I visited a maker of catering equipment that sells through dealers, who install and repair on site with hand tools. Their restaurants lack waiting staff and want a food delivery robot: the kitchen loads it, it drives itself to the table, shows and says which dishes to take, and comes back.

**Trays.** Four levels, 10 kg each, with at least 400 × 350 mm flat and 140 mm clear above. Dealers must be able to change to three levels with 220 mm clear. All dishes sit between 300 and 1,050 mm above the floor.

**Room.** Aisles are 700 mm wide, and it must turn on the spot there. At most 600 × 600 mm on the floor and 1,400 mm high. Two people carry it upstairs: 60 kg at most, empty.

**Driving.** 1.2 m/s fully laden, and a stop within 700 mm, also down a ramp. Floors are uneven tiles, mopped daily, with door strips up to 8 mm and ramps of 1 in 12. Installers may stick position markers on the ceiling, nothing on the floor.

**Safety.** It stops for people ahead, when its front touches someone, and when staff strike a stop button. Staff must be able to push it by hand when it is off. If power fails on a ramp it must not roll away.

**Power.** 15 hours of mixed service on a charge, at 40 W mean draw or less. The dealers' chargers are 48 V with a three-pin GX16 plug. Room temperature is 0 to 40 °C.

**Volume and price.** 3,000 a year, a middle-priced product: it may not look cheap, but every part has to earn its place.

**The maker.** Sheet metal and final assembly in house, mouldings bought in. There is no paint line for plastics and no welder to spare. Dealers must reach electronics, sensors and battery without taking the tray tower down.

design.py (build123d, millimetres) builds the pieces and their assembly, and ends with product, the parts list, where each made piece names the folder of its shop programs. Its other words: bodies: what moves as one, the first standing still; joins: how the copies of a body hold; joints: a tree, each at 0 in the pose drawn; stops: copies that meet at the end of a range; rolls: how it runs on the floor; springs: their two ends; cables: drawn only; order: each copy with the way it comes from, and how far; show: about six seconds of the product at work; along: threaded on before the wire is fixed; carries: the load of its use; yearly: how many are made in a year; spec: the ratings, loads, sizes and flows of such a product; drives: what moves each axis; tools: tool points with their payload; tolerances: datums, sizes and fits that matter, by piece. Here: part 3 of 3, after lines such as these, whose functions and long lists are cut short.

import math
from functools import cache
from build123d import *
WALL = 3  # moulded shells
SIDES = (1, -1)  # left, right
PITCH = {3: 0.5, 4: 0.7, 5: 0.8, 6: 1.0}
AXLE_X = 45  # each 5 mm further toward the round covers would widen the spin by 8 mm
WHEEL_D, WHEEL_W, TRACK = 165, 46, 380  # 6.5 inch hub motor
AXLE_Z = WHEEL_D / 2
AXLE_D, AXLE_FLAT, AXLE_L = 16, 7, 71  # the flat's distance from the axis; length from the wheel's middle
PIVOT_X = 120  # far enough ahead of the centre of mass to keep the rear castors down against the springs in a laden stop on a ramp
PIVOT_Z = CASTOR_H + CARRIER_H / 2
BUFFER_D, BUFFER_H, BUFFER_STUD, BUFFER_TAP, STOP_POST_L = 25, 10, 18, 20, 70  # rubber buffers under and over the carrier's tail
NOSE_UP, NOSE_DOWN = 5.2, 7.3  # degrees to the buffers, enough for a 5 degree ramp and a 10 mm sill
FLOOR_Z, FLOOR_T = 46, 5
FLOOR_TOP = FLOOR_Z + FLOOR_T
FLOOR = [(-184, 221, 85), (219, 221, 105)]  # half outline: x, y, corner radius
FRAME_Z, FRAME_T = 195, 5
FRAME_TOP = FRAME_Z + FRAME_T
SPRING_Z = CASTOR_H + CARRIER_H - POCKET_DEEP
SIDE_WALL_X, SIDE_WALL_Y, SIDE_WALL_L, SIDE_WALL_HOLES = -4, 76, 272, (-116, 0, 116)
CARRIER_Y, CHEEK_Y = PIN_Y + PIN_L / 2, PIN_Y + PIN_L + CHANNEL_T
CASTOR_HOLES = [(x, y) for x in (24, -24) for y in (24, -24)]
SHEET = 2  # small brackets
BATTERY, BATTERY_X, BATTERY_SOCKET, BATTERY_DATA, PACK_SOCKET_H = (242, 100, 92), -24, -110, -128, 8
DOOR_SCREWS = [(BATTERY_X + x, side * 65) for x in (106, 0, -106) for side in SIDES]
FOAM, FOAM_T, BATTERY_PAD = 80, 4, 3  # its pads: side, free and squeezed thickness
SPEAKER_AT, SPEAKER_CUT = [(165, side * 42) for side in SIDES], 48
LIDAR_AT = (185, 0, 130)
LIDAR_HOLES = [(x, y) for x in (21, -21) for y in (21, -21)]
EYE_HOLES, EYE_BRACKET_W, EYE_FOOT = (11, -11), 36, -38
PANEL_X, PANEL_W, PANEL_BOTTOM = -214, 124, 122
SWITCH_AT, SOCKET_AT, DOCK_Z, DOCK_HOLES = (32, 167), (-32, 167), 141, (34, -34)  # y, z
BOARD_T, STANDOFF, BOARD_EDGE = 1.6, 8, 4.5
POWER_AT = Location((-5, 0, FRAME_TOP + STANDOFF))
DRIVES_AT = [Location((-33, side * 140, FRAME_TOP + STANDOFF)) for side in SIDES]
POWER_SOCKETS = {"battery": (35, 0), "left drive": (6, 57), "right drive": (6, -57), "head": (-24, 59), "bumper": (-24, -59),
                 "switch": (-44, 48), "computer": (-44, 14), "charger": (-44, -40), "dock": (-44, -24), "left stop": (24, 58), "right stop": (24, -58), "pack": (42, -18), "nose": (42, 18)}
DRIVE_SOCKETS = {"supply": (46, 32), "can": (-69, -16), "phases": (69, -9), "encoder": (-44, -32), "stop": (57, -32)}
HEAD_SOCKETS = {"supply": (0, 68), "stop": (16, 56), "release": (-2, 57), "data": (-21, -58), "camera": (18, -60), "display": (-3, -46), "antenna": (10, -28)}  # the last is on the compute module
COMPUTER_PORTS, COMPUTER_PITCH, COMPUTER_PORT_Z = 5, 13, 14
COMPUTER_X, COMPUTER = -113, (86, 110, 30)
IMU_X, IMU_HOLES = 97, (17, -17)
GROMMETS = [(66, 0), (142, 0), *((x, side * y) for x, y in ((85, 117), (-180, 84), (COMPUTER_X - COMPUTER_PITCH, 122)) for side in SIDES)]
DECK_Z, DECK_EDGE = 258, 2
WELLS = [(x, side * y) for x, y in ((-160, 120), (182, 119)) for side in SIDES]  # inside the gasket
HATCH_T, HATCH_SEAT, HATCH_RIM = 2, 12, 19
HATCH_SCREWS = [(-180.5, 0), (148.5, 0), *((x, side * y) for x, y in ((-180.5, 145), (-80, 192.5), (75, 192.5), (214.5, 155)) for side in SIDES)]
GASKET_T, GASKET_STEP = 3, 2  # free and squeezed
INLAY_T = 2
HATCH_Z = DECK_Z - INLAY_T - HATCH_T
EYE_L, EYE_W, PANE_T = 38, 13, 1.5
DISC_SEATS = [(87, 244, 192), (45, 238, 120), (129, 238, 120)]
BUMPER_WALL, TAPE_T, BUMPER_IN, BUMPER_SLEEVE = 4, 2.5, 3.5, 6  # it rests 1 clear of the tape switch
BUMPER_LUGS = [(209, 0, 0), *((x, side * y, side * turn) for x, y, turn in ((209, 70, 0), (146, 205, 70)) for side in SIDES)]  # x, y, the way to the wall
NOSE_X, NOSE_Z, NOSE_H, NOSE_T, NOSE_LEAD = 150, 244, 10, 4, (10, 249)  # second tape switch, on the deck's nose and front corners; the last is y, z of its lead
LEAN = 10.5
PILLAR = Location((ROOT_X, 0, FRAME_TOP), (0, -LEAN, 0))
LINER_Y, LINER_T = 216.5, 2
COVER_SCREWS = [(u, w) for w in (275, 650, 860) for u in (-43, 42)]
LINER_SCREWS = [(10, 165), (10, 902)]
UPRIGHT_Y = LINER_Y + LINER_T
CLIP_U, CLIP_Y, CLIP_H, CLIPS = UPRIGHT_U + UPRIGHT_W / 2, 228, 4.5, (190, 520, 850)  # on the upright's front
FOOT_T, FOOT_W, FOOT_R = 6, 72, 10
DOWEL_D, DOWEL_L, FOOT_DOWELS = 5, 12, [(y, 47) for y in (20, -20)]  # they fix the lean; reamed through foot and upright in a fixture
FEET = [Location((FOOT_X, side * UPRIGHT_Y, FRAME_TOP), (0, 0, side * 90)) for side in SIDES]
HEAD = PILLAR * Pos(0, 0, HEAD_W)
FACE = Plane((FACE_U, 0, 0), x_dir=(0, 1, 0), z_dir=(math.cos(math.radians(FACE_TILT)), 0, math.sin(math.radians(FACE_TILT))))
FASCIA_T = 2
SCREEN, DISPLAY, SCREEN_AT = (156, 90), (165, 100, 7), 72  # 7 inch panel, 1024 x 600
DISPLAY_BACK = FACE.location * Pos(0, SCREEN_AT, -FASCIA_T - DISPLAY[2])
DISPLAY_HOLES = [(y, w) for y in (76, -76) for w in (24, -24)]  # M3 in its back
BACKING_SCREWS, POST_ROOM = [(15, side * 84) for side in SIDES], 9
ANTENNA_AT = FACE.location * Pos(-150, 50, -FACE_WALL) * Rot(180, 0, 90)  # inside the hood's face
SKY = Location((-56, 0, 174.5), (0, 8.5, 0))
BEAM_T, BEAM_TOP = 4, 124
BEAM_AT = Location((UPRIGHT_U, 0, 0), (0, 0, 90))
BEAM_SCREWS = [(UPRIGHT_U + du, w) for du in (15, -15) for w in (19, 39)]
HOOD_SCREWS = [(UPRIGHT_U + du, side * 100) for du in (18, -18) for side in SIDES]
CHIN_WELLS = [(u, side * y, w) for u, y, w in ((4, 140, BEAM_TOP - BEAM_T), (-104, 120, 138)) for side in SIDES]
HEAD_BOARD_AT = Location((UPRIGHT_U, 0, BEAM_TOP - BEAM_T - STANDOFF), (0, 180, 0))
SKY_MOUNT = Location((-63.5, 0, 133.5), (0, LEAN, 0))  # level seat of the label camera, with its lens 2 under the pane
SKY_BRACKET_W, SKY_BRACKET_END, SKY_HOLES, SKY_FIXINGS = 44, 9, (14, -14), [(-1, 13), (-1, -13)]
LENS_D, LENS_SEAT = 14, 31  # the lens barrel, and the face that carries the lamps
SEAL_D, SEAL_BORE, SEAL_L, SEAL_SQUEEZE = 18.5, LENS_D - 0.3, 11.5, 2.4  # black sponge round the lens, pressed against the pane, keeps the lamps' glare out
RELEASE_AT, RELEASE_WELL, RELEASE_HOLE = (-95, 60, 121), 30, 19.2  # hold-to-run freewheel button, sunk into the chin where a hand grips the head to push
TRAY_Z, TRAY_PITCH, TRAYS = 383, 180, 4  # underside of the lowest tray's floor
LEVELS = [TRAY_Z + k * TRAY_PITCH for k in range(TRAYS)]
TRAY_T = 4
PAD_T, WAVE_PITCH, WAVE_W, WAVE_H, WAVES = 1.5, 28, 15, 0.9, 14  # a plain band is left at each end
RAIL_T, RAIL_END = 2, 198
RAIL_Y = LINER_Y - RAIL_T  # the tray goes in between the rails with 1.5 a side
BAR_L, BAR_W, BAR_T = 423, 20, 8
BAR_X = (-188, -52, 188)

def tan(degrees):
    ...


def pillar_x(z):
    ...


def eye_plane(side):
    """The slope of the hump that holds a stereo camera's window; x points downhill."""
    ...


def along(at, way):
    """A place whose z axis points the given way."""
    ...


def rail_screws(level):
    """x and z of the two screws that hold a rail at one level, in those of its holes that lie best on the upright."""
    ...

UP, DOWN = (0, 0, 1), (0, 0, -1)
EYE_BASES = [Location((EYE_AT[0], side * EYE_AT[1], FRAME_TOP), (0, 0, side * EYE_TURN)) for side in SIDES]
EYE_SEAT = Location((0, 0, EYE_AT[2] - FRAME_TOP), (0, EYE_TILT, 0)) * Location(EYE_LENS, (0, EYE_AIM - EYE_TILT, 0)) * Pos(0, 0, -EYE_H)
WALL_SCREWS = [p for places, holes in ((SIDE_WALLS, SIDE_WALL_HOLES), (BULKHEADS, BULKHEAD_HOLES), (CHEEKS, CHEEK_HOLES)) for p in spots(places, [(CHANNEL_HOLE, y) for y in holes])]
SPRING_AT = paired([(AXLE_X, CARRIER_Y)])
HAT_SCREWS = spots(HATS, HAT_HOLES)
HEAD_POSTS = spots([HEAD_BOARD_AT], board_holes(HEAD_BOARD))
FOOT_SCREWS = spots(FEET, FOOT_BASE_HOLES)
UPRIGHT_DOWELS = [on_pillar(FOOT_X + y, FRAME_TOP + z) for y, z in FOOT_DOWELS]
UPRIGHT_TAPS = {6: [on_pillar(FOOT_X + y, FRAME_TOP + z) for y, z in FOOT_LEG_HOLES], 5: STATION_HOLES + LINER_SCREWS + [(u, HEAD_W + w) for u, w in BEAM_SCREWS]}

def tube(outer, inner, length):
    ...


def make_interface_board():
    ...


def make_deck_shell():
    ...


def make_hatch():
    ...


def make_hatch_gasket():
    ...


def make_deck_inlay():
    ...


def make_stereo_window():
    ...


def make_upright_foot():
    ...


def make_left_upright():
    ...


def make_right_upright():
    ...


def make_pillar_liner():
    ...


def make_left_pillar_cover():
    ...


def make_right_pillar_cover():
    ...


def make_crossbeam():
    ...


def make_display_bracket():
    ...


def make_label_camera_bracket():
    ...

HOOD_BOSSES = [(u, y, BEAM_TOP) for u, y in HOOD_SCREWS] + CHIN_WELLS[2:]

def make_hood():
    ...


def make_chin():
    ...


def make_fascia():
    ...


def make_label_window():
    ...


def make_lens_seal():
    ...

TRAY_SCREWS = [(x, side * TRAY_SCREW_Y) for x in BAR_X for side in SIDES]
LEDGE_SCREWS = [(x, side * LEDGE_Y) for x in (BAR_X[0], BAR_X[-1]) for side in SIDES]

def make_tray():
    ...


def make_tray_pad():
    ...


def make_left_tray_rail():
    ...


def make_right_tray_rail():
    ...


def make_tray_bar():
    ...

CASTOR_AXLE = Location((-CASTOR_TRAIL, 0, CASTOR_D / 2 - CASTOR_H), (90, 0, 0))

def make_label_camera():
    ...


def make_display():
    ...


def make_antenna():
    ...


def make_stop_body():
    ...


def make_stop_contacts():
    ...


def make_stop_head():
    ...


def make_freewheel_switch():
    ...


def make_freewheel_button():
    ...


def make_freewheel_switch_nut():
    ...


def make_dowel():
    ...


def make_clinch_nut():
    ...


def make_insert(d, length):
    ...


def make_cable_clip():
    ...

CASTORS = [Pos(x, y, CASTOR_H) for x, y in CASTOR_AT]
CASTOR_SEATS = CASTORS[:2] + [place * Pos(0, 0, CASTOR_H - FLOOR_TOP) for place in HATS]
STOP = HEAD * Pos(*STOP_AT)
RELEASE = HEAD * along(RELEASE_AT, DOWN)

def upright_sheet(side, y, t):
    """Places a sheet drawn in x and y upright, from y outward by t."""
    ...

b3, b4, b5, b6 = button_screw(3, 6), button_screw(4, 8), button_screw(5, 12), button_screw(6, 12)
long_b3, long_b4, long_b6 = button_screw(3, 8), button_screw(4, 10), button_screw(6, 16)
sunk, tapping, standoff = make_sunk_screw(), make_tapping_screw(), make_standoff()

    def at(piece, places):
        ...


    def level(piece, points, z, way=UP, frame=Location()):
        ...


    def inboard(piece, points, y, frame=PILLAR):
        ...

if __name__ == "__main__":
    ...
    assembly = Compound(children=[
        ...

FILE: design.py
        *at(tapping, [along((x, side * (y - WALL), z), (0, -side, 0)) for side in SIDES for x, y, z in DISC_SEATS]),  # Round cover screw
        Location() * make_deck_shell(),  # Deck shell-1
        *level(b4, WELLS, FRAME_TOP + WALL),  # Deck screw
        *level(make_insert(3, 4), HATCH_SCREWS, HATCH_Z),  # Hatch insert
        Pos(0, 0, HATCH_Z - GASKET_STEP) * make_hatch_gasket(),  # Hatch gasket-1
        Pos(0, 0, HATCH_Z) * make_hatch(),  # Hatch-1
        *level(sunk, HATCH_SCREWS, HATCH_Z + HATCH_T),  # Hatch screw
        Pos(0, 0, DECK_Z - INLAY_T) * make_deck_inlay(),  # Deck inlay-1
        *at(make_stereo_window(), [eye_plane(side).offset(-PANE_T).location for side in SIDES]),  # Stereo window
        *at(make_upright_foot(), FEET),  # Upright foot
        *level(make_clinch_nut(), FOOT_SCREWS, FRAME_Z, DOWN),  # Foot nut
        *level(long_b6, FOOT_SCREWS, FRAME_TOP + FOOT_T),  # Foot screw, thread lock
        *inboard(b6, UPRIGHT_TAPS[6], UPRIGHT_Y - FOOT_T),  # Upright screw, thread lock
        *inboard(make_dowel(), UPRIGHT_DOWELS, UPRIGHT_Y - FOOT_T + DOWEL_L),  # Foot dowel
        PILLAR * Pos(0, UPRIGHT_Y, 0) * make_left_upright(),  # Left upright-1
        PILLAR * Pos(0, -UPRIGHT_Y, 0) * make_right_upright(),  # Right upright-1
        *at(make_cable_clip(), [PILLAR * Pos(CLIP_U, side * CLIP_Y, w) for side in SIDES for w in CLIPS]),  # Cable clip
        *at(make_pillar_liner(), [PILLAR * upright_sheet(side, LINER_Y, LINER_T) for side in SIDES]),  # Pillar liner
        *inboard(b5, LINER_SCREWS, LINER_Y),  # Liner screw
        PILLAR * make_left_pillar_cover(),  # Left pillar cover-1
        PILLAR * make_right_pillar_cover(),  # Right pillar cover-1
        *inboard(tapping, COVER_SCREWS, LINER_Y),  # Pillar cover screw
        HEAD * BEAM_AT * make_crossbeam(),  # Crossbeam-1
        *inboard(b5, BEAM_SCREWS, UPRIGHT_Y - BEAM_T, HEAD),  # Crossbeam screw, thread lock
        HEAD * HEAD_BOARD_AT * make_interface_board(),  # Interface board-1

        *level(standoff, HEAD_POSTS, BEAM_TOP - BEAM_T, DOWN, HEAD),  # Standoff
        *level(b3, HEAD_POSTS, BEAM_TOP - BEAM_T - STANDOFF - BOARD_T, DOWN, HEAD),  # Board screw
        HEAD * make_label_camera_bracket(),  # Label camera bracket-1
        *level(b4, SKY_FIXINGS, BEAM_TOP + SHEET, UP, HEAD),  # Mounting screw
        HEAD * SKY_MOUNT * make_label_camera(),  # Label camera-1
        *level(b3, [(0, y) for y in SKY_HOLES], -SHEET, DOWN, HEAD * SKY_MOUNT),  # Label camera screw
        HEAD * SKY_MOUNT * Pos(0, 0, LENS_SEAT - SEAL_SQUEEZE / 2) * make_lens_seal(),  # Lens seal-1
        HEAD * make_hood(),  # Hood-1
        *at(make_insert(4, 8), [HEAD * along(p, DOWN) for p in HOOD_BOSSES]),  # Insert
        *level(long_b4, HOOD_SCREWS, BEAM_TOP - BEAM_T, DOWN, HEAD),  # Hood screw
        HEAD * SKY * Pos(0, 0, -PANE_T) * make_label_window(),  # Label window-1
        HEAD * FACE.offset(-FASCIA_T).location * make_fascia(),  # Fascia-1
        HEAD * FACE.location * Pos(0, SCREEN_AT, -FASCIA_T) * make_display(),  # Display-1
        HEAD * make_display_bracket(),  # Display bracket-1
        *level(long_b3, DISPLAY_HOLES, -BEAM_T, DOWN, HEAD * DISPLAY_BACK),  # Display screw, thread lock
        *level(long_b4, BACKING_SCREWS, BEAM_TOP - 2 * BEAM_T, DOWN, HEAD),  # Display bracket screw, thread lock
        STOP * make_stop_body(),  # Emergency stop body-1
        STOP * make_stop_head(),  # Emergency stop button-1
        STOP * make_stop_contacts(),  # Emergency stop contacts-1
        STOP * Pos(0, 0, -WALL - 4) * tube(20, 16, 4),  # Emergency stop nut-1
        HEAD * make_chin(),  # Chin-1
        *at(b4, [HEAD * along((u, y, w - WALL), DOWN) for u, y, w in CHIN_WELLS]),  # Chin screw
        RELEASE * make_freewheel_switch(),  # Freewheel switch-1
        RELEASE * make_freewheel_button(),  # Freewheel button-1
        RELEASE * Pos(0, 0, SHEET - WALL) * make_freewheel_switch_nut(),  # Freewheel switch nut-1
        HEAD * ANTENNA_AT * make_antenna(),  # Antenna-1
        *at(make_tray(), [Pos(0, 0, z) for z in LEVELS]),  # Tray
        *at(make_tray_pad(), [Pos(0, 0, z + TRAY_T) for z in LEVELS]),  # Tray pad
        *at(make_left_tray_rail(), [Pos(0, RAIL_Y, z) for z in LEVELS]),  # Left tray rail
        *at(make_right_tray_rail(), [Pos(0, -RAIL_Y, z) for z in LEVELS]),  # Right tray rail
        *at(make_tray_bar(), [Pos(x, 0, z - BAR_T / 2) for z in LEVELS for x in BAR_X]),  # Tray bar
        *[copy for z in LEVELS for copy in level(b4, LEDGE_SCREWS, z - BAR_T - RAIL_T, DOWN)],  # Bar screw, thread lock
        *at(sunk, [Pos(x, y, z + TRAY_T) for z in LEVELS for x, y in TRAY_SCREWS]),  # Tray screw
        *[copy for z in LEVELS for copy in inboard(b5, rail_screws(z), RAIL_Y, Location())],  # Rail screw, thread lock
    ])


def run(name, last, first=1):
    return [f"{name}-{k}" for k in range(first, last + 1)]


def batch(name, size, k):
    """The kth set of so many copies."""
    return run(name, size * k, size * (k - 1) + 1)


def point(frame, *p):
    return [round(v, 3) for v in (frame * Pos(*p)).position]


def heading(frame, *way):
    return [round(v, 5) for v in (frame * Pos(*way)).position - frame.position]


def put(copies, way=None, travel=30):
    return {"put": [copies] if isinstance(copies, str) else copies, **({"from": list(way), "travel": travel} if way else {})}


def castor_steps(k):
    """A castor goes on from below, and its fork is swung aside for each screw."""
    screws = zip(batch("Castor screw, thread lock", 4, k), CASTOR_HOLES)
    return [put([f"Castor {part}-{k}" for part in ("plate", "fork", "wheel")], DOWN), *({"put": [copy], "path": [[0, 0, -13], heading(CASTOR_SEATS[k - 1], 0, 2 * y, 0)]} for copy, (_, y) in screws)]


def made(material, finish, *names):
    return {name: {"folder": name.lower().replace(" ", "_"), "material": material, "finish": finish} for name in names}


def standard(size, *names):
    return {name: {"bought": size} for name in names}


def unit(name, material, finish, grams, threads=()):
    return {"bought": name, "material": material, "finish": finish, "grams": grams, **({"threads": list(threads)} if threads else {})}


def thread(male, d, pitch, z0, z1, x=0, y=0):
    return {"male": male, "d": d, "pitch": pitch, "from": [x, y, z0], "to": [x, y, z1]}


def tapped_m3(points, z=0):
    return [thread(False, 3, PITCH[3], z, z + 6, x, y) for x, y in points]


def cable(d, colour, *corners, start="chassis"):
    """A lead along straight runs between corners, which it rounds at three and a half diameters."""
    corners = [Vector(*p) for p in corners]
    ways = [(b - a).normalized() for a, b in zip(corners, corners[1:])]
    through = [(corners[0], ways[0])]
    for p, a, b in zip(corners[1:], ways, ways[1:]):
        back = 3.5 * d * tan(a.get_angle(b) / 2)
        through += [(p - a * back, a), (p + b * back, b)]
    through.append((corners[-1], ways[-1]))
    return {"d": d, "finish": f"{colour} rubber", "through": [["chassis" if k > 2 else start, [round(v, 2) for v in p], [round(v, 3) for v in way]] for k, (p, way) in enumerate(through)]}


def plug(place, at, rise):
    """The way out of a socket on a board."""
    return [point(place, *at, BOARD_T), point(place, *at, rise)]


def port(k, side, y):
    """The way out of the computer's kth socket from the front."""
    x, z = COMPUTER_X + (COMPUTER_PORTS // 2 - k) * COMPUTER_PITCH, FRAME_TOP + COMPUTER_PORT_Z
    return [(x, side * (COMPUTER[1] / 2 + 3), z), (x, side * y, z)]


def up_pillar(side, z):
    """From the frame plate up the pillar's front channel and into the head."""
    u, y, w = CLIP_U + CLIP_H, CLIP_Y, 72
    x = pillar_x(z) + u / math.cos(math.radians(LEAN))
    return [(120, side * 100, z), (x, side * 150, z), (x, side * y, z), point(HEAD, u, side * y, w), point(HEAD, u, side * 130, w)]


def motor_lead(d, colour, side, shift, socket, rise):
    """Out of the hollow axle, round a slack loop through the side wall's window and up through the frame plate."""
    x, y, high = AXLE_X + shift, side * (SIDE_WALL_Y - 13), 150 - 2 * shift
    up = (GROMMETS[2][0] + 2 * shift, side * GROMMETS[2][1])
    loop = [(x, side * (TRACK / 2 - AXLE_L), AXLE_Z), (x, y, AXLE_Z), (x, y, high), (*up, high), (*up, FRAME_TOP + STANDOFF + rise)]
    return cable(d, colour, *loop, *plug(DRIVES_AT[side < 0], DRIVE_SOCKETS[socket], rise)[::-1], start="left carrier" if side > 0 else "right carrier")


def pack_lead(d, colour, x, side, shift, socket, rise):
    """From the pack's top to the power board, with the slack to lower the pack through the floor and unplug it there."""
    front, y, z = GROMMETS[0][0], side * 55, 176
    loop = [(x, 0, FLOOR_Z + BATTERY_PAD + BATTERY[2] + PACK_SOCKET_H), (x, 0, z), (x, y, z), (front, y, z), (front, shift, z), (front, shift, FRAME_TOP + STANDOFF + rise)]
    return cable(d, colour, *loop, *plug(POWER_AT, POWER_SOCKETS[socket], rise)[::-1])


WHITE, GREY, DARK = "#f2f1ec plastic", "#85888a plastic", "#34363a plastic"
HUB_MOTOR = "6.5 inch brushless servo hub motor 48 V 160 W, 8 N m, 200 rpm, direct drive, 1400 line encoder and Hall sensors, two 6003-2RS bearings"
CASTOR = "non-marking 50 mm swivel castor with ball race, 70 high, 16 trail, 40 kg"
STOP_BUTTON = "latching mushroom emergency stop switch for a 16 mm hole, 3 NC, 125 V 3 A"
PUSH_BUTTON = "panel push button 19 mm, momentary, flush, 5 A"
BUFFER = "rubber foot with stud 25 x 10, M6 x 18, 28 kg"
NAMED_SIDES = [(1, "left", 1), (2, "right", -1)]
RISE, SINK, AHEAD = heading(PILLAR, *UP), heading(PILLAR, *DOWN), heading(HEAD * FACE.location, *UP)
FORE, AFT, BEHIND = (1, 0, 0), (-1, 0, 0), heading(HEAD * FACE.location, *DOWN)

# 48 V, 14 A peak: battery -> 20 A fuse on the power board -> motor relay, after a precharge -> both drive boards (XT30, 2 x 1 mm2), 9 A peak in a motor's phases
# 48 V, 2 A: charging socket and dock contacts -> a diode each -> battery
# RS-485: the computer reads the pack's charge, current and temperature, and the power board's controller, which senses stop button, both tape switches, stop line, charger and dock, and can drop the motor relay
# 12 V, 5 A (3.7 A with every load at its most): converter on the power board, enabled by the power switch -> relay coil, navigation computer, head
# 5 V: from the computer to lidar, stereo cameras and inertial unit (1.2 A); from the interface board to its compute module, display and label camera (2.3 A)
# Each hub motor: phases (VH, 10 A) and encoder with Hall sensors -> its drive board, which makes its own 12, 5 and 3.3 V -> CAN -> computer
# Braking is electrical: into the pack, or above 58 V into a resistor on each drive board; a drive that is off or dead shorts its windings by a relay's break contacts
# Shorted, the laden robot creeps at 0.1 m/s on 5 degrees
# 48 V, 20 mA, to push it even when it is off: pack -> 0.25 A fuse -> the stop button's third contact -> freewheel button -> those relays; the brake is back once the hand lets go or the stop is struck
# Stop line, to both drive boards: it falls with the stop button's second contact, a pressed or broken tape switch, the charger's plug or the freewheel button
# The drives then brake without the computer (0.9 s), and their timers shut the bridges off after 1.5 s; the button's first contact drops the motor relay after 2.4 s
# Loudspeakers -> the computer's amplifier; the head's supply and the stop button's loops go up the left pillar, its data come down the right one
# Each lead holds all the cores of its circuit and ends in a keyed plug; the plugs, and the tie above each grommet, are not drawn
CABLES = [
    pack_lead(5, "red", BATTERY_SOCKET, 1, 0, "battery", 35),
    pack_lead(2.5, "green", BATTERY_DATA, -1, -5, "pack", 28),
    *[lead for k, name, side in NAMED_SIDES for lead in (
        cable(5, "red", *plug(POWER_AT, POWER_SOCKETS[f"{name} drive"], 39), *plug(DRIVES_AT[k - 1], DRIVE_SOCKETS["supply"], 39)[::-1]),
        cable(2.5, "orange", *plug(POWER_AT, POWER_SOCKETS[f"{name} stop"], 20), *plug(DRIVES_AT[k - 1], DRIVE_SOCKETS["stop"], 20)[::-1]),
        motor_lead(4.5, "black", side, 1.7, "phases", 32),
        motor_lead(3, "grey", side, -2.3, "encoder", 25),
        cable(3, "green", *port(2, side, 90), (COMPUTER_X, side * 90, 238), *plug(DRIVES_AT[k - 1], DRIVE_SOCKETS["can"], 30)[::-1]),
        cable(3, "black", *port(0, side, 76), (130, side * 76, 214), point(EYE_BASES[k - 1], -75, 0, 16), *[point(EYE_BASES[k - 1] * EYE_SEAT, 0, 0, z) for z in (-45, 0)]),
        cable(2.5, "white", *port(3, side, GROMMETS[6][1]), (*GROMMETS[5 + k], 178), (-90, side * 88, 178), (138, side * 88, 178), (138, side * 88, 118), (*SPEAKER_AT[k - 1], 118), (*SPEAKER_AT[k - 1], FLOOR_Z + 32)))],
    cable(3, "black", *port(1, 1, 84), (GROMMETS[1][0], 84, 222), (GROMMETS[1][0], 3, 222), (GROMMETS[1][0], 3, 143), (LIDAR_AT[0] - 28, 3, 143)),
    cable(3, "grey", *port(1, -1, 84), (126, -84, 222), (126, 0, 208), (IMU_X + 11, 0, 208)),
    cable(3.5, "yellow", *port(4, 1, 76), (COMPUTER_X - 2 * COMPUTER_PITCH, 76, 240), *plug(POWER_AT, POWER_SOCKETS["computer"], 32)[::-1]),
    cable(5, "blue", *port(4, -1, 66), (COMPUTER_X - 2 * COMPUTER_PITCH, -96, 232), *up_pillar(-1, 232), *plug(HEAD * HEAD_BOARD_AT, HEAD_SOCKETS["data"], 40)[::-1]),
    cable(5, "yellow", *plug(POWER_AT, POWER_SOCKETS["head"], 31), (-10, 100, 239), *up_pillar(1, 232), *plug(HEAD * HEAD_BOARD_AT, HEAD_SOCKETS["supply"], 40)[::-1]),
    *[cable(3, "red", (PANEL_X + behind, y, z), (x, y, z), (x, gy, z), (x, gy, FRAME_TOP + STANDOFF + rise), *plug(POWER_AT, POWER_SOCKETS[socket], rise)[::-1]) for socket, behind, rise, (y, z), (x, gy) in (
        ("switch", 17, 37, SWITCH_AT, GROMMETS[4]),
        ("charger", 14, 37, SOCKET_AT, (GROMMETS[5][0], GROMMETS[5][1] + 3)), ("dock", 8, 31, (-8, DOCK_Z), (GROMMETS[5][0], GROMMETS[5][1] - 3)))],
    cable(2, "orange", (FLOOR[1][0] + TAPE_T / 2, 0, FLOOR_TOP - 0.5), (FLOOR[1][0] + TAPE_T / 2, 0, 105), (GROMMETS[1][0], -42, 105), (GROMMETS[1][0], -42, 150), (GROMMETS[1][0], -3, 150),
          (GROMMETS[1][0], -3, 247), *plug(POWER_AT, POWER_SOCKETS["bumper"], 39)[::-1]),
    cable(2, "orange", (263.7, *NOSE_LEAD), (228, *NOSE_LEAD), *plug(POWER_AT, POWER_SOCKETS["nose"], 22)[::-1]),
    cable(3, "red", point(STOP, 0, -6.65, -34), point(STOP, 0, -6.65, -57), *plug(HEAD * HEAD_BOARD_AT, HEAD_SOCKETS["stop"], 24)[::-1]),
    cable(2.5, "orange", *[point(HEAD * Pos(*RELEASE_AT), u, 0, w) for u, w in ((0, 37), (0, 48), (40, 48), (40, -43))], *plug(HEAD * HEAD_BOARD_AT, HEAD_SOCKETS["release"], 34)[::-1]),
    cable(2, "white", point(HEAD * DISPLAY_BACK, -48, 0, 0), *plug(HEAD * HEAD_BOARD_AT, HEAD_SOCKETS["display"], 40)[::-1]),
    cable(3, "black", point(HEAD * SKY_MOUNT, 0, -19, 10), point(HEAD * SKY_MOUNT, 0, -50, 10), point(HEAD, -58, -50, 84), *plug(HEAD * HEAD_BOARD_AT, HEAD_SOCKETS["camera"], 28)[::-1]),
    cable(1.2, "grey", *[point(HEAD * ANTENNA_AT, 0, -30, z) for z in (1, 25)], *plug(HEAD * HEAD_BOARD_AT, HEAD_SOCKETS["antenna"], 60)[::-1]),
]

product = {
    "name": "Restaurant food delivery robot",
    "yearly": 3000,
    "pieces": {
        **made("mild steel S235", "black paint", "Floor plate", "Frame plate", "Side wall", "Bulkhead", "Pivot cheek", "Battery door"),
        **made("mild steel S235", "zinc steel", "Castor bracket", "Axle clamp"),
        **made("structural steel S355", "zinc steel", "Upright foot"),
        **made("steel DC01", "zinc steel", "Battery strap", "Stereo bracket", "Label camera bracket"),
        **made("steel DC01", "black paint", "Lidar bracket", "Service panel", "Left tray rail", "Right tray rail"),
        **made("hardened shaft steel", "chrome", "Pivot pin"),
        **made("spring steel", "zinc steel", "Wheel spring"),
        **made("rubber EPDM", "#3a3c3f rubber", "Bumper"),
        **made("foam", "black rubber", "Battery pad", "Hatch gasket", "Lens seal"),
        **made("aluminium 6061-T6", "aluminium", "Wheel carrier", "Spring guide", "Tray bar"),
        **made("aluminium 6063-T6", "aluminium", "Left upright", "Right upright"),
        **made("aluminium 5052-H32", "aluminium", "Crossbeam", "Display bracket", "Hatch"),
        **made("ABS", "black plastic", "Slot shelf"),
        **made("aluminium 5052-H32", "#c4c4c8 paint", "Pillar liner"),
        **made("ABS", WHITE, "Deck shell", "Left round cover", "Right round cover", "Left pillar cover", "Right pillar cover", "Hood", "Chin"),
        **made("ABS", GREY, "Left skirt", "Right skirt"),
        **made("ABS", "#aeb0b6 plastic", "Deck inlay"),
        **made("ABS", DARK, "Tray"),
        **made("silicone", "#5c5e63 rubber", "Tray pad"),
        **made("acrylic", "#0d0f14 plastic", "Fascia", "Stereo window", "Label window"),
        **made("FR4", "green", "Power board", "Drive board", "Interface board"),
        **standard("ISO4762 M4x10", "Floor screw, thread lock", "Frame screw, thread lock"),
        **standard("ISO4762 M5x8", "Castor bracket screw, thread lock", "Strap screw, thread lock"),
        **standard("ISO7380 M3x6", "Loudspeaker screw", "Lidar screw", "Lidar bracket screw", "Stereo screw", "Dock screw", "Inertial unit screw", "Board screw", "Label camera screw"),
        **standard("ISO7380 M3x8", "Display screw, thread lock"),
        **standard("ISO7380 M4x8", "Mounting screw", "Shelf screw", "Deck screw", "Chin screw", "Bar screw, thread lock"),
        **standard("ISO7380 M4x10", "Bumper screw", "Skirt screw", "Hood screw", "Display bracket screw, thread lock"),
        **standard("ISO7380 M5x12", "Liner screw", "Crossbeam screw, thread lock", "Rail screw, thread lock", "Pin screw, thread lock", "Door screw, thread lock"),
        **standard("ISO7380 M6x12", "Upright screw, thread lock", "Castor screw, thread lock", "Stop post screw, thread lock"),
        **standard("ISO7380 M6x16", "Foot screw, thread lock", "Clamp screw, thread lock", "Guide screw, thread lock"),
        **standard("CLINCH M6", "Foot nut", "Castor nut"),
        **standard("ISO10642 M3x8", "Tray screw", "Hatch screw"),
        **standard("TAPPING 2.9x9.5", "Round cover screw", "Pillar cover screw"),
        **standard("ISO2338 5x12", "Foot dowel"),
        **standard("INSERT M4x4", "Skirt insert"),
        **standard("INSERT M4x8", "Insert"),
        **standard("INSERT M3x4", "Hatch insert"),
        **standard("SWITCH rocker", "Power switch"),
        "Hub motor stator": unit(HUB_MOTOR, "steel", "blackened steel", 1350),
        "Hub motor encoder": unit(HUB_MOTOR, "FR4", "green plastic", 20),
        "Hub motor rotor": unit(HUB_MOTOR, "aluminium", "aluminium", 900),
        "Hub motor cover": unit(HUB_MOTOR, "aluminium", "aluminium", 160),
        "Hub motor bearing": unit(HUB_MOTOR, "bearing steel", "ground steel", 40),
        "Tyre": unit(HUB_MOTOR, "TPU", "black rubber", 420),
        "Castor plate": unit(CASTOR, "zinc steel", "zinc steel", 86),
        "Castor fork": unit(CASTOR, "zinc steel", "zinc steel", 93),
        "Castor wheel": unit(CASTOR, "rubber", "grey", 33),
        "Pivot bush": unit("flanged plain bush 12 x 14 x 15, flange 20, plastic", "filled pa6 with solid lubricant", "dark grey plastic", 1.1),
        "Stop buffer": unit(BUFFER, "rubber", "black rubber", 4),
        "Stop buffer stud": unit(BUFFER, "zinc steel", "zinc steel", 10, [thread(True, 6, PITCH[6], 0, BUFFER_STUD)]),
        "Stop post": unit("hexagon standoff M6 x 70, female-female, 10 across flats, steel", "zinc steel", "zinc steel", 35, [thread(False, 6, PITCH[6], z, z + 20) for z in (0, STOP_POST_L - 20)]),
        "Freewheel switch": unit(PUSH_BUTTON, "stainless steel 304", "stainless steel", 21.6, [thread(True, 19, 1, -16, 0)]),
        "Freewheel button": unit(PUSH_BUTTON, "stainless steel 304", "stainless steel", 3.6),
        "Freewheel switch nut": unit(PUSH_BUTTON, "nickel brass", "nickel", 4.2, [thread(False, 19, 1, -2, -5)]),
        "Battery": unit("lithium-ion battery pack 48 V 16 Ah, with protection board, thermistor and RS-485", "PC-ABS", "#27508c plastic", 4000),
        "Loudspeaker": unit("2 inch voice loudspeaker 4 ohm 5 W", "zinc steel", "black plastic", 106),
        "Lidar": unit("lidar scanner 5 V 2 W, 56 x 56 x 51", "PC", "black plastic", 110, tapped_m3(LIDAR_HOLES)),
        "Stereo camera": unit("infrared stereo depth camera module, USB 5 V 1.5 W", "aluminium", "black plastic", 15, tapped_m3((0, y) for y in EYE_HOLES)),
        "Label camera": unit("infrared camera module 120 degrees, USB 5 V 2 W", "aluminium", "black plastic", 55, tapped_m3((0, y) for y in SKY_HOLES)),
        "Navigation computer": unit("fanless computer 12 V 12 W with CAN, RS-485, USB, Ethernet and audio amplifier", "aluminium", "dark grey paint", 380),
        "Inertial unit": unit("six-axis inertial sensor module 5 V 0.2 W", "aluminium", "red paint", 20),
        "Display": unit("7 inch touch display 1024 x 600, 5 V 2.5 W", "glass", "#31485c plastic", 190, tapped_m3(DISPLAY_HOLES, -DISPLAY[2])),
        "Antenna": unit("adhesive antenna 2.4 GHz", "FR4", "black plastic", 3),
        "Tape switch": unit("ribbon tape switch 4 x 2.5, normally open with 8k2 end resistor, 24 V", "PVC", "yellow plastic", 15),
        "Nose switch": unit("self-adhesive ribbon tape switch in a soft cover 10 x 4, normally open with 8k2 end resistor, 24 V", "rubber", "#3a3c3f rubber", 30),
        "Charging socket": unit("GX16 three-pin panel socket 125 V 7 A", "zinc", "nickel", 12, [thread(True, 16, 1, -10, -1)]),
        "Socket nut": unit("panel nut M16 x 1", "brass", "nickel", 3, [thread(False, 16, 1, 0, 3)]),
        "Dock contacts": unit("two-pole charging contact block 60 V 5 A", "PA6", "brass", 35, tapped_m3((x, 0) for x in DOCK_HOLES)),
        "Emergency stop body": unit(STOP_BUTTON, "PA6", "yellow plastic", 5, [thread(True, 16, 1, -9.5, -0.5)]),
        "Emergency stop button": unit(STOP_BUTTON, "PA6", "red plastic", 6),
        "Emergency stop contacts": unit(STOP_BUTTON, "PA6", "grey plastic", 5),
        "Emergency stop nut": unit(STOP_BUTTON, "PA6", "grey plastic", 1.5, [thread(False, 16, 1, 0, 4)]),
        "Standoff": unit("hexagon standoff M3 x 8, male and female", "brass", "brass", 1.6, [thread(True, 3, PITCH[3], -6, 0), thread(False, 3, PITCH[3], 2, STANDOFF)]),
        "Pin washer": unit("large or penny washer ISO7093 M5, 15 x 1, zinc steel", "zinc steel", "zinc steel", 1.2),
        "Bumper sleeve": unit("flanged spacer sleeve 4.3 x 6 x 4, flange 12 x 1", "steel", "zinc steel", 1.2),
        "Skirt sleeve": unit("flanged spacer sleeve 4.3 x 7 x 3, flange 14 x 1", "zinc steel", "zinc steel", 1.7),
        "Cable clip": unit("adhesive nylon cable clip for 5 mm", "PA6", "black plastic", 0.6),
        "Grommet": unit("rubber grommet 20 x 16 for 5 mm plate", "rubber", "black rubber", 2),
    },
    "bodies": {
        "chassis": ["Floor plate-1"],
        **{f"{name} carrier": [f"{piece}-{k}" for piece in ("Wheel carrier", "Axle clamp", "Hub motor stator", "Hub motor encoder", "Castor plate", "Stop buffer", "Stop buffer stud")]
           + batch("Pivot bush", 2, k) + batch("Clamp screw, thread lock", 4, k) + batch("Castor screw, thread lock", 4, k) for k, name, _ in NAMED_SIDES},
        **{f"{name} wheel": [f"{piece}-{k}" for piece in ("Hub motor rotor", "Hub motor cover", "Tyre")] + batch("Hub motor bearing", 2, k) for k, name, _ in NAMED_SIDES},  # the inner rings stay with the axle
        **{f"castor fork {k}": [f"Castor fork-{k}"] for k in range(1, 5)},
        **{f"castor wheel {k}": [f"Castor wheel-{k}"] for k in range(1, 5)},
        "stop button": ["Emergency stop button-1"],
        "freewheel button": ["Freewheel button-1"],
    },
    "joins": [
        *[[bush, f"Wheel carrier-{k}", "press"] for k in (1, 2) for bush in batch("Pivot bush", 2, k)],
        ["Lens seal-1", "Label camera-1", "press"],  # sponge, stretched on by 2 %
        *[[f"Skirt insert-{k}", f"{name.title()} skirt-1", "press"] for k, name, _ in NAMED_SIDES],  # knurled and melted in
        *[[insert, "Hood-1", "press"] for insert in run("Insert", len(HOOD_BOSSES))],  # knurled and melted in
        *[[insert, "Deck shell-1", "press"] for insert in run("Hatch insert", len(HATCH_SCREWS))],  # knurled and melted in
        *[[nut, "Frame plate-1", "press"] for nut in run("Foot nut", 8)],  # clinched: the plate flows into an undercut
        *[[nut, f"Castor bracket-{k}", "press"] for k in (1, 2) for nut in batch("Castor nut", 4, k)],
        *[[dowel, f"Upright foot-{k}", "press"] for k in (1, 2) for dowel in batch("Foot dowel", 2, k)],
        ["Deck inlay-1", "Hatch-1", "rests"],
        *[[f"Tray pad-{k}", f"Tray-{k}", "rests"] for k in range(1, TRAYS + 1)],
        # Each glued join is a double-sided tape or the part's own adhesive back
        *[[clip, f"{name.title()} upright-1", "glue"] for k, name, _ in NAMED_SIDES for clip in batch("Cable clip", len(CLIPS), k)],
        *[[piece, "Deck shell-1", "glue"] for piece in ("Hatch gasket-1", "Stereo window-1", "Stereo window-2", "Nose switch-1")],
        *[[f"Battery pad-{k}", f"Bulkhead-{k}", "glue"] for k in (1, 2)],
        ["Fascia-1", "Hood-1", "glue"], ["Display-1", "Fascia-1", "glue"], ["Label window-1", "Hood-1", "glue"],  # the display's tape only seals: its bracket carries it
        *[[f"Battery pad-{k}", "Battery door-1", "glue"] for k in (3, 4)],
        ["Antenna-1", "Hood-1", "glue"], ["Tape switch-1", "Floor plate-1", "glue"],
        ["Power switch-1", "Service panel-1", "snap"],
    ],
    "joints": [
        # A carrier stands on both its wheels, and leaves 0 only where the floor is uneven
        *[{"name": f"{name} suspension", "type": "hinge", "on": "chassis", "moves": f"{name} carrier", "at": [PIVOT_X, side * CARRIER_Y, PIVOT_Z], "axis": [0, 1, 0], "range": [-NOSE_UP, NOSE_DOWN]} for _, name, side in NAMED_SIDES],
        *[{"name": f"{name} wheel", "type": "hinge", "on": f"{name} carrier", "moves": f"{name} wheel", "at": [AXLE_X, side * TRACK / 2, AXLE_Z], "axis": [0, 1, 0]} for _, name, side in NAMED_SIDES],
        *[{"name": f"castor swivel {k}", "type": "hinge", "on": body, "moves": f"castor fork {k}", "at": point(CASTORS[k - 1], 0, 0, 0), "axis": UP} for k, body in enumerate(("left carrier", "right carrier", "chassis", "chassis"), 1)],
        *[{"name": f"castor roll {k}", "type": "hinge", "on": f"castor fork {k}", "moves": f"castor wheel {k}", "at": point(place * CASTOR_AXLE, 0, 0, 0), "axis": [0, 1, 0]} for k, place in enumerate(CASTORS, 1)],
        {"name": "stop button", "type": "slide", "on": "chassis", "moves": "stop button", "at": point(STOP, 0, 0, 0), "axis": SINK, "range": [0, 4]},
        {"name": "freewheel button", "type": "slide", "on": "chassis", "moves": "freewheel button", "at": point(RELEASE, 0, 0, 2), "axis": RISE, "range": [0, 2.5]},
    ],
    "stops": [stop for k, name, _ in NAMED_SIDES for stop in (
        {"joint": f"{name} suspension", "at": NOSE_DOWN, "between": [f"Wheel carrier-{k}", f"Stop buffer-{k + 2}"]},
        {"joint": f"{name} suspension", "at": -NOSE_UP, "between": [f"Stop buffer-{k}", "Floor plate-1"]})],
    "springs": [{"copy": f"Wheel spring-{k}", "from": ["chassis", [*SPRING_AT[k - 1], FRAME_Z]], "to": [f"{name} carrier", [*SPRING_AT[k - 1], SPRING_Z]]} for k, name, _ in NAMED_SIDES],
    # The drives limit the motors to 139 rpm, which is 1.2 m/s, starting to 0.5 m/s2 and braking to 1.3 m/s2, which takes 554 mm; there is no friction brake
    # In reverse they allow 0.3 m/s; on wet floors, which staff set on the screen, 0.6 m/s and braking to 0.5 m/s2
    "drives": [{"joint": f"{name} wheel", "by": [f"Hub motor stator-{k}", f"Hub motor rotor-{k}"], "rated": 8, "peak": 15, "speed": 834} for k, name, _ in NAMED_SIDES],
    "rolls": {"along": FORE, "wheels": [[f"{name} wheel", f"Tyre-{k}"] for k, name, _ in NAMED_SIDES] + [[f"castor roll {k}", f"Castor wheel-{k}"] for k in range(1, 5)]},
    "tools": [{"on": f"Tray pad-{k}", "at": [0, 0, z + TRAY_T + PAD_T], "payload_kg": 10} for k, z in enumerate(LEVELS, 1)],
    "carries": [{"on": [f"Tray-{k}"], "newtons": 100} for k in range(1, TRAYS + 1)],
    "cables": CABLES,
    "tolerances": {"together": [["Upright foot", "Left upright"], ["Upright foot", "Right upright"]]},
    # The base is wired before the hatch goes on and the pillars before their covers; wiring has no step of its own
    # Lidar, stereo cameras, service panel and skirts go on after deck and tower, and come off the same way for service
    "order": [
        put("Floor plate-1"),
        *[{"group": f"{name} castor", "steps": [put(f"Castor bracket-{k}"), put(batch("Castor nut", 4, k), UP), *castor_steps(k + 2)]} for k, name, _ in NAMED_SIDES],
        *[put(f"@{name} castor", UP, 60) for _, name, _ in NAMED_SIDES],
        put(run("Castor bracket screw, thread lock", len(HAT_SCREWS)), UP),
        put(run("Loudspeaker", 2), DOWN, 40), put(run("Loudspeaker screw", 8), DOWN),
        *[{"group": f"{name} carrier", "steps": [
            put(f"Wheel carrier-{k}"), *(put(bush, (0, way, 0)) for bush, way in zip(batch("Pivot bush", 2, k), SIDES)),
            put([f"Stop buffer-{k}", f"Stop buffer stud-{k}"], DOWN), *castor_steps(k)]} for k, name, _ in NAMED_SIDES],
        *[{"group": f"{name} drive", "steps": [
            put(f"Side wall-{k}"), put(f"Pivot pin-{k}", (0, side, 0)), put(f"Pin washer-{2 * k - 1}", (0, -side, 0)), put(f"Pin screw, thread lock-{2 * k - 1}", (0, -side, 0)),
            put(f"@{name} carrier", (0, side, 0), 90), *(put(copy, (0, side, 0)) for copy in (f"Pivot cheek-{k}", f"Pin washer-{2 * k}", f"Pin screw, thread lock-{2 * k}")),
            put([f"Hub motor {part}-{k}" for part in ("stator", "encoder", "rotor", "cover")] + batch("Hub motor bearing", 2, k) + [f"Tyre-{k}"], DOWN),
            put(f"Axle clamp-{k}", DOWN), put(batch("Clamp screw, thread lock", 4, k), DOWN)]} for k, name, side in NAMED_SIDES],
        *[{"group": f"bulkhead {k}", "steps": [put(f"Bulkhead-{k}"), put(f"Battery pad-{k}", way)]} for k, way in ((1, AFT), (2, FORE))],
        *[put(f"@{name} drive", UP, 130) for _, name, _ in NAMED_SIDES], put("@bulkhead 1", UP, 150), put("@bulkhead 2", UP, 150),
        put(run("Floor screw, thread lock", len(WALL_SCREWS)), DOWN),
        {"group": "frame", "steps": [
            put("Frame plate-1"), put(run("Grommet", len(GROMMETS)), UP, 10), put(run("Foot nut", 8), DOWN), put("Slot shelf-1", DOWN), put(run("Shelf screw", 4), DOWN),
            put(run("Spring guide", 2), DOWN), put(run("Guide screw, thread lock", 2), UP),
            put(run("Stop post", 2), DOWN), put(run("Stop post screw, thread lock", 2), UP), *(put([f"Stop buffer-{k}", f"Stop buffer stud-{k}"], DOWN) for k in (3, 4))]},
        put(run("Wheel spring", 2), UP, 100),
        put("@frame", UP, 100), put(run("Frame screw, thread lock", len(WALL_SCREWS)), UP),  # the frame plate is held down against the springs until its screws are in
        *[{"group": f"{name} upright", "steps": [
            put(f"{name.title()} upright-1"), *(put(copies, (0, -side, 0)) for copies in (f"Upright foot-{k}", batch("Upright screw, thread lock", 4, k), batch("Foot dowel", 2, k)))]} for k, name, side in NAMED_SIDES],
        *[put(f"@{name} upright", UP) for _, name, _ in NAMED_SIDES], put(run("Foot screw, thread lock", 8), UP),
        put(["Navigation computer-1", "Inertial unit-1", *run("Standoff", 12)], UP),
        put(run("Mounting screw", 10, 7) + run("Inertial unit screw", 2), UP),
        put(["Power board-1", *run("Drive board", 2)], UP), put(run("Board screw", 12), UP),
        put("Tape switch-1", FORE, 50), put("Bumper-1", FORE, 140), put(run("Bumper sleeve", len(BUMPER_LUGS)), DOWN), put(run("Bumper screw", len(BUMPER_LUGS)), DOWN),
        {"group": "deck", "steps": [put("Deck shell-1"), put(run("Hatch insert", len(HATCH_SCREWS)), UP), put(["Hatch gasket-1", *run("Stereo window", 2)], UP), put("Nose switch-1", FORE, 130)]},
        put("@deck", RISE, 1050), put(run("Deck screw", len(WELLS)), UP, 70), put(run("Cable clip", 2 * len(CLIPS)), FORE),

        *[step for k, _, side in NAMED_SIDES for step in (put(f"Pillar liner-{k}", (0, -side, 0)), put(f"Liner screw-{2 * k - 1}", (0, -side, 0)))],
        {"group": "label camera", "steps": [put("Label camera bracket-1"), put("Label camera-1", UP), put(run("Label camera screw", 2), DOWN), put("Lens seal-1", UP)]},
        {"group": "crossbeam", "steps": [
            put("Crossbeam-1"), put(run("Standoff", 16, 13), SINK), put("Display bracket-1", SINK), put(run("Display bracket screw, thread lock", 2), SINK),
            put("Interface board-1", SINK), put(run("Board screw", 16, 13), SINK)]},
        put("@crossbeam", RISE, 60), *[put(batch("Crossbeam screw, thread lock", 4, k), (0, -side, 0)) for k, _, side in NAMED_SIDES],
        put("@label camera", RISE), put(run("Mounting screw", 12, 11), RISE),
        {"group": "screen", "steps": [put("Display-1"), put("Fascia-1", AHEAD)]},
        {"group": "hood", "steps": [
            put("Hood-1"), put(run("Insert", len(HOOD_BOSSES)), SINK), put("Label window-1", RISE), put("Antenna-1", BEHIND, 10),
            put(["Emergency stop body-1", "Emergency stop button-1"], RISE), put("Emergency stop nut-1", SINK), put("Emergency stop contacts-1", SINK)]},
        put("@hood", RISE, 200), put(run("Hood screw", 4), SINK), put("@screen", AHEAD),
        put(run("Display screw, thread lock", 4), BEHIND),  # they draw the bracket to the display, and only then are its own two screws tightened
        {"group": "chin", "steps": [put("Chin-1"), put(["Freewheel switch-1", "Freewheel button-1"], SINK, 80), put("Freewheel switch nut-1", RISE, 40)]},
        put("@chin", heading(PILLAR * Rot(0, 2, 0), *DOWN), 190), put(run("Chin screw", 4), SINK, 140),
        *[step for k, name, side in NAMED_SIDES for step in (
            put(f"{name.title()} pillar cover-1", (0, side, 0), 40), put([f"Liner screw-{2 * k}", *batch("Pillar cover screw", 6, k)], (0, -side, 0)))],
        {"group": "lidar", "steps": [put("Lidar bracket-1"), put("Lidar-1", UP), put(run("Lidar screw", 4), DOWN)]},
        put("@lidar", FORE, 170), put(run("Lidar bracket screw", 3), FORE),
        *[{"group": f"{name} camera", "steps": [
            put(f"Stereo bracket-{k}"), put(f"Stereo camera-{k}", UP), put(batch("Stereo screw", 2, k), heading(EYE_BASES[k - 1] * EYE_SEAT, *DOWN), 10)]} for k, name, _ in NAMED_SIDES],
        *[{"put": [f"@{name} camera"], "path": [[0, 0, -39], [100, 0, 0]]} for _, name, _ in NAMED_SIDES],
        {"group": "panel", "steps": [
            put("Service panel-1"), put(["Power switch-1", "Charging socket-1", "Dock contacts-1"], AFT), put(["Socket nut-1", *run("Dock screw", 2)], FORE)]},
        put("@panel", AFT, 40), put(run("Mounting screw", 6), DOWN, 170),
        *[{"group": f"{name} skirt", "steps": [
            put(f"{name.title()} skirt-1"), put(f"Skirt insert-{k}", UP), put(f"{name.title()} round cover-1", (0, side, 0)), put(batch("Round cover screw", 3, k), (0, -side, 0))]} for k, name, side in NAMED_SIDES],
        *[put(f"@{name} skirt", (0, side, 0), 270) for _, name, side in NAMED_SIDES],
        put(run("Skirt sleeve", 2), DOWN), put(run("Skirt sleeve", 8, 3), UP, 70), put(run("Skirt screw", 4), DOWN), put(run("Skirt screw", 10, 5), UP, 70),
        {"put": ["Hatch-1"], "path": [[0, 0, 10], [-450, 0, 0]]}, put(run("Hatch screw", len(HATCH_SCREWS)), UP), {"put": ["Deck inlay-1"], "path": [[0, 0, 10], [-450, 0, 0]]},
        *[step for k in range(1, TRAYS + 1) for j, name, side in NAMED_SIDES for step in (
            put(f"{name.title()} tray rail-{k}", (0, -side, 0)), put(batch("Rail screw, thread lock", 2, 2 * k - 2 + j), (0, -side, 0)))],
        *[step for k in range(TRAYS, 0, -1) for step in (
            {"group": f"tray {k}", "steps": [put(f"Tray-{k}"), put(batch("Tray bar", 3, k), DOWN), put(batch("Tray screw", len(TRAY_SCREWS), k), UP)]},
            {"put": [f"@tray {k}"], "path": [[-450, 0, 0]]},
            put(batch("Bar screw, thread lock", len(LEDGE_SCREWS), k), DOWN), put(f"Tray pad-{k}", UP, 8))],
        {"group": "battery", "steps": [
            put("Battery door-1"), put(run("Battery pad", 4, 3), UP), put("Battery-1", UP), put(run("Battery strap", 2), UP, 110), put(run("Strap screw, thread lock", 4), UP)]},
        put("@battery", DOWN, 120), put(run("Door screw, thread lock", len(DOOR_SCREWS)), DOWN),  # last, with the robot on its assembly stand
    ],
    "show": [
        {"move": {"roll": 700}, "seconds": 2},
        {"move": {f"castor swivel {k}": 180 for k in range(1, 5)}, "seconds": 1},
        {"move": {"roll": 0}, "seconds": 4},
        {"move": {"stop button": 4}, "seconds": 0.5},
    ],
    "spec": {"size": [513, 519, 1274], "grams": 52000, "volts": 48, "watts": 40, "run_hours": 15, "celsius": [0, 40]},
}
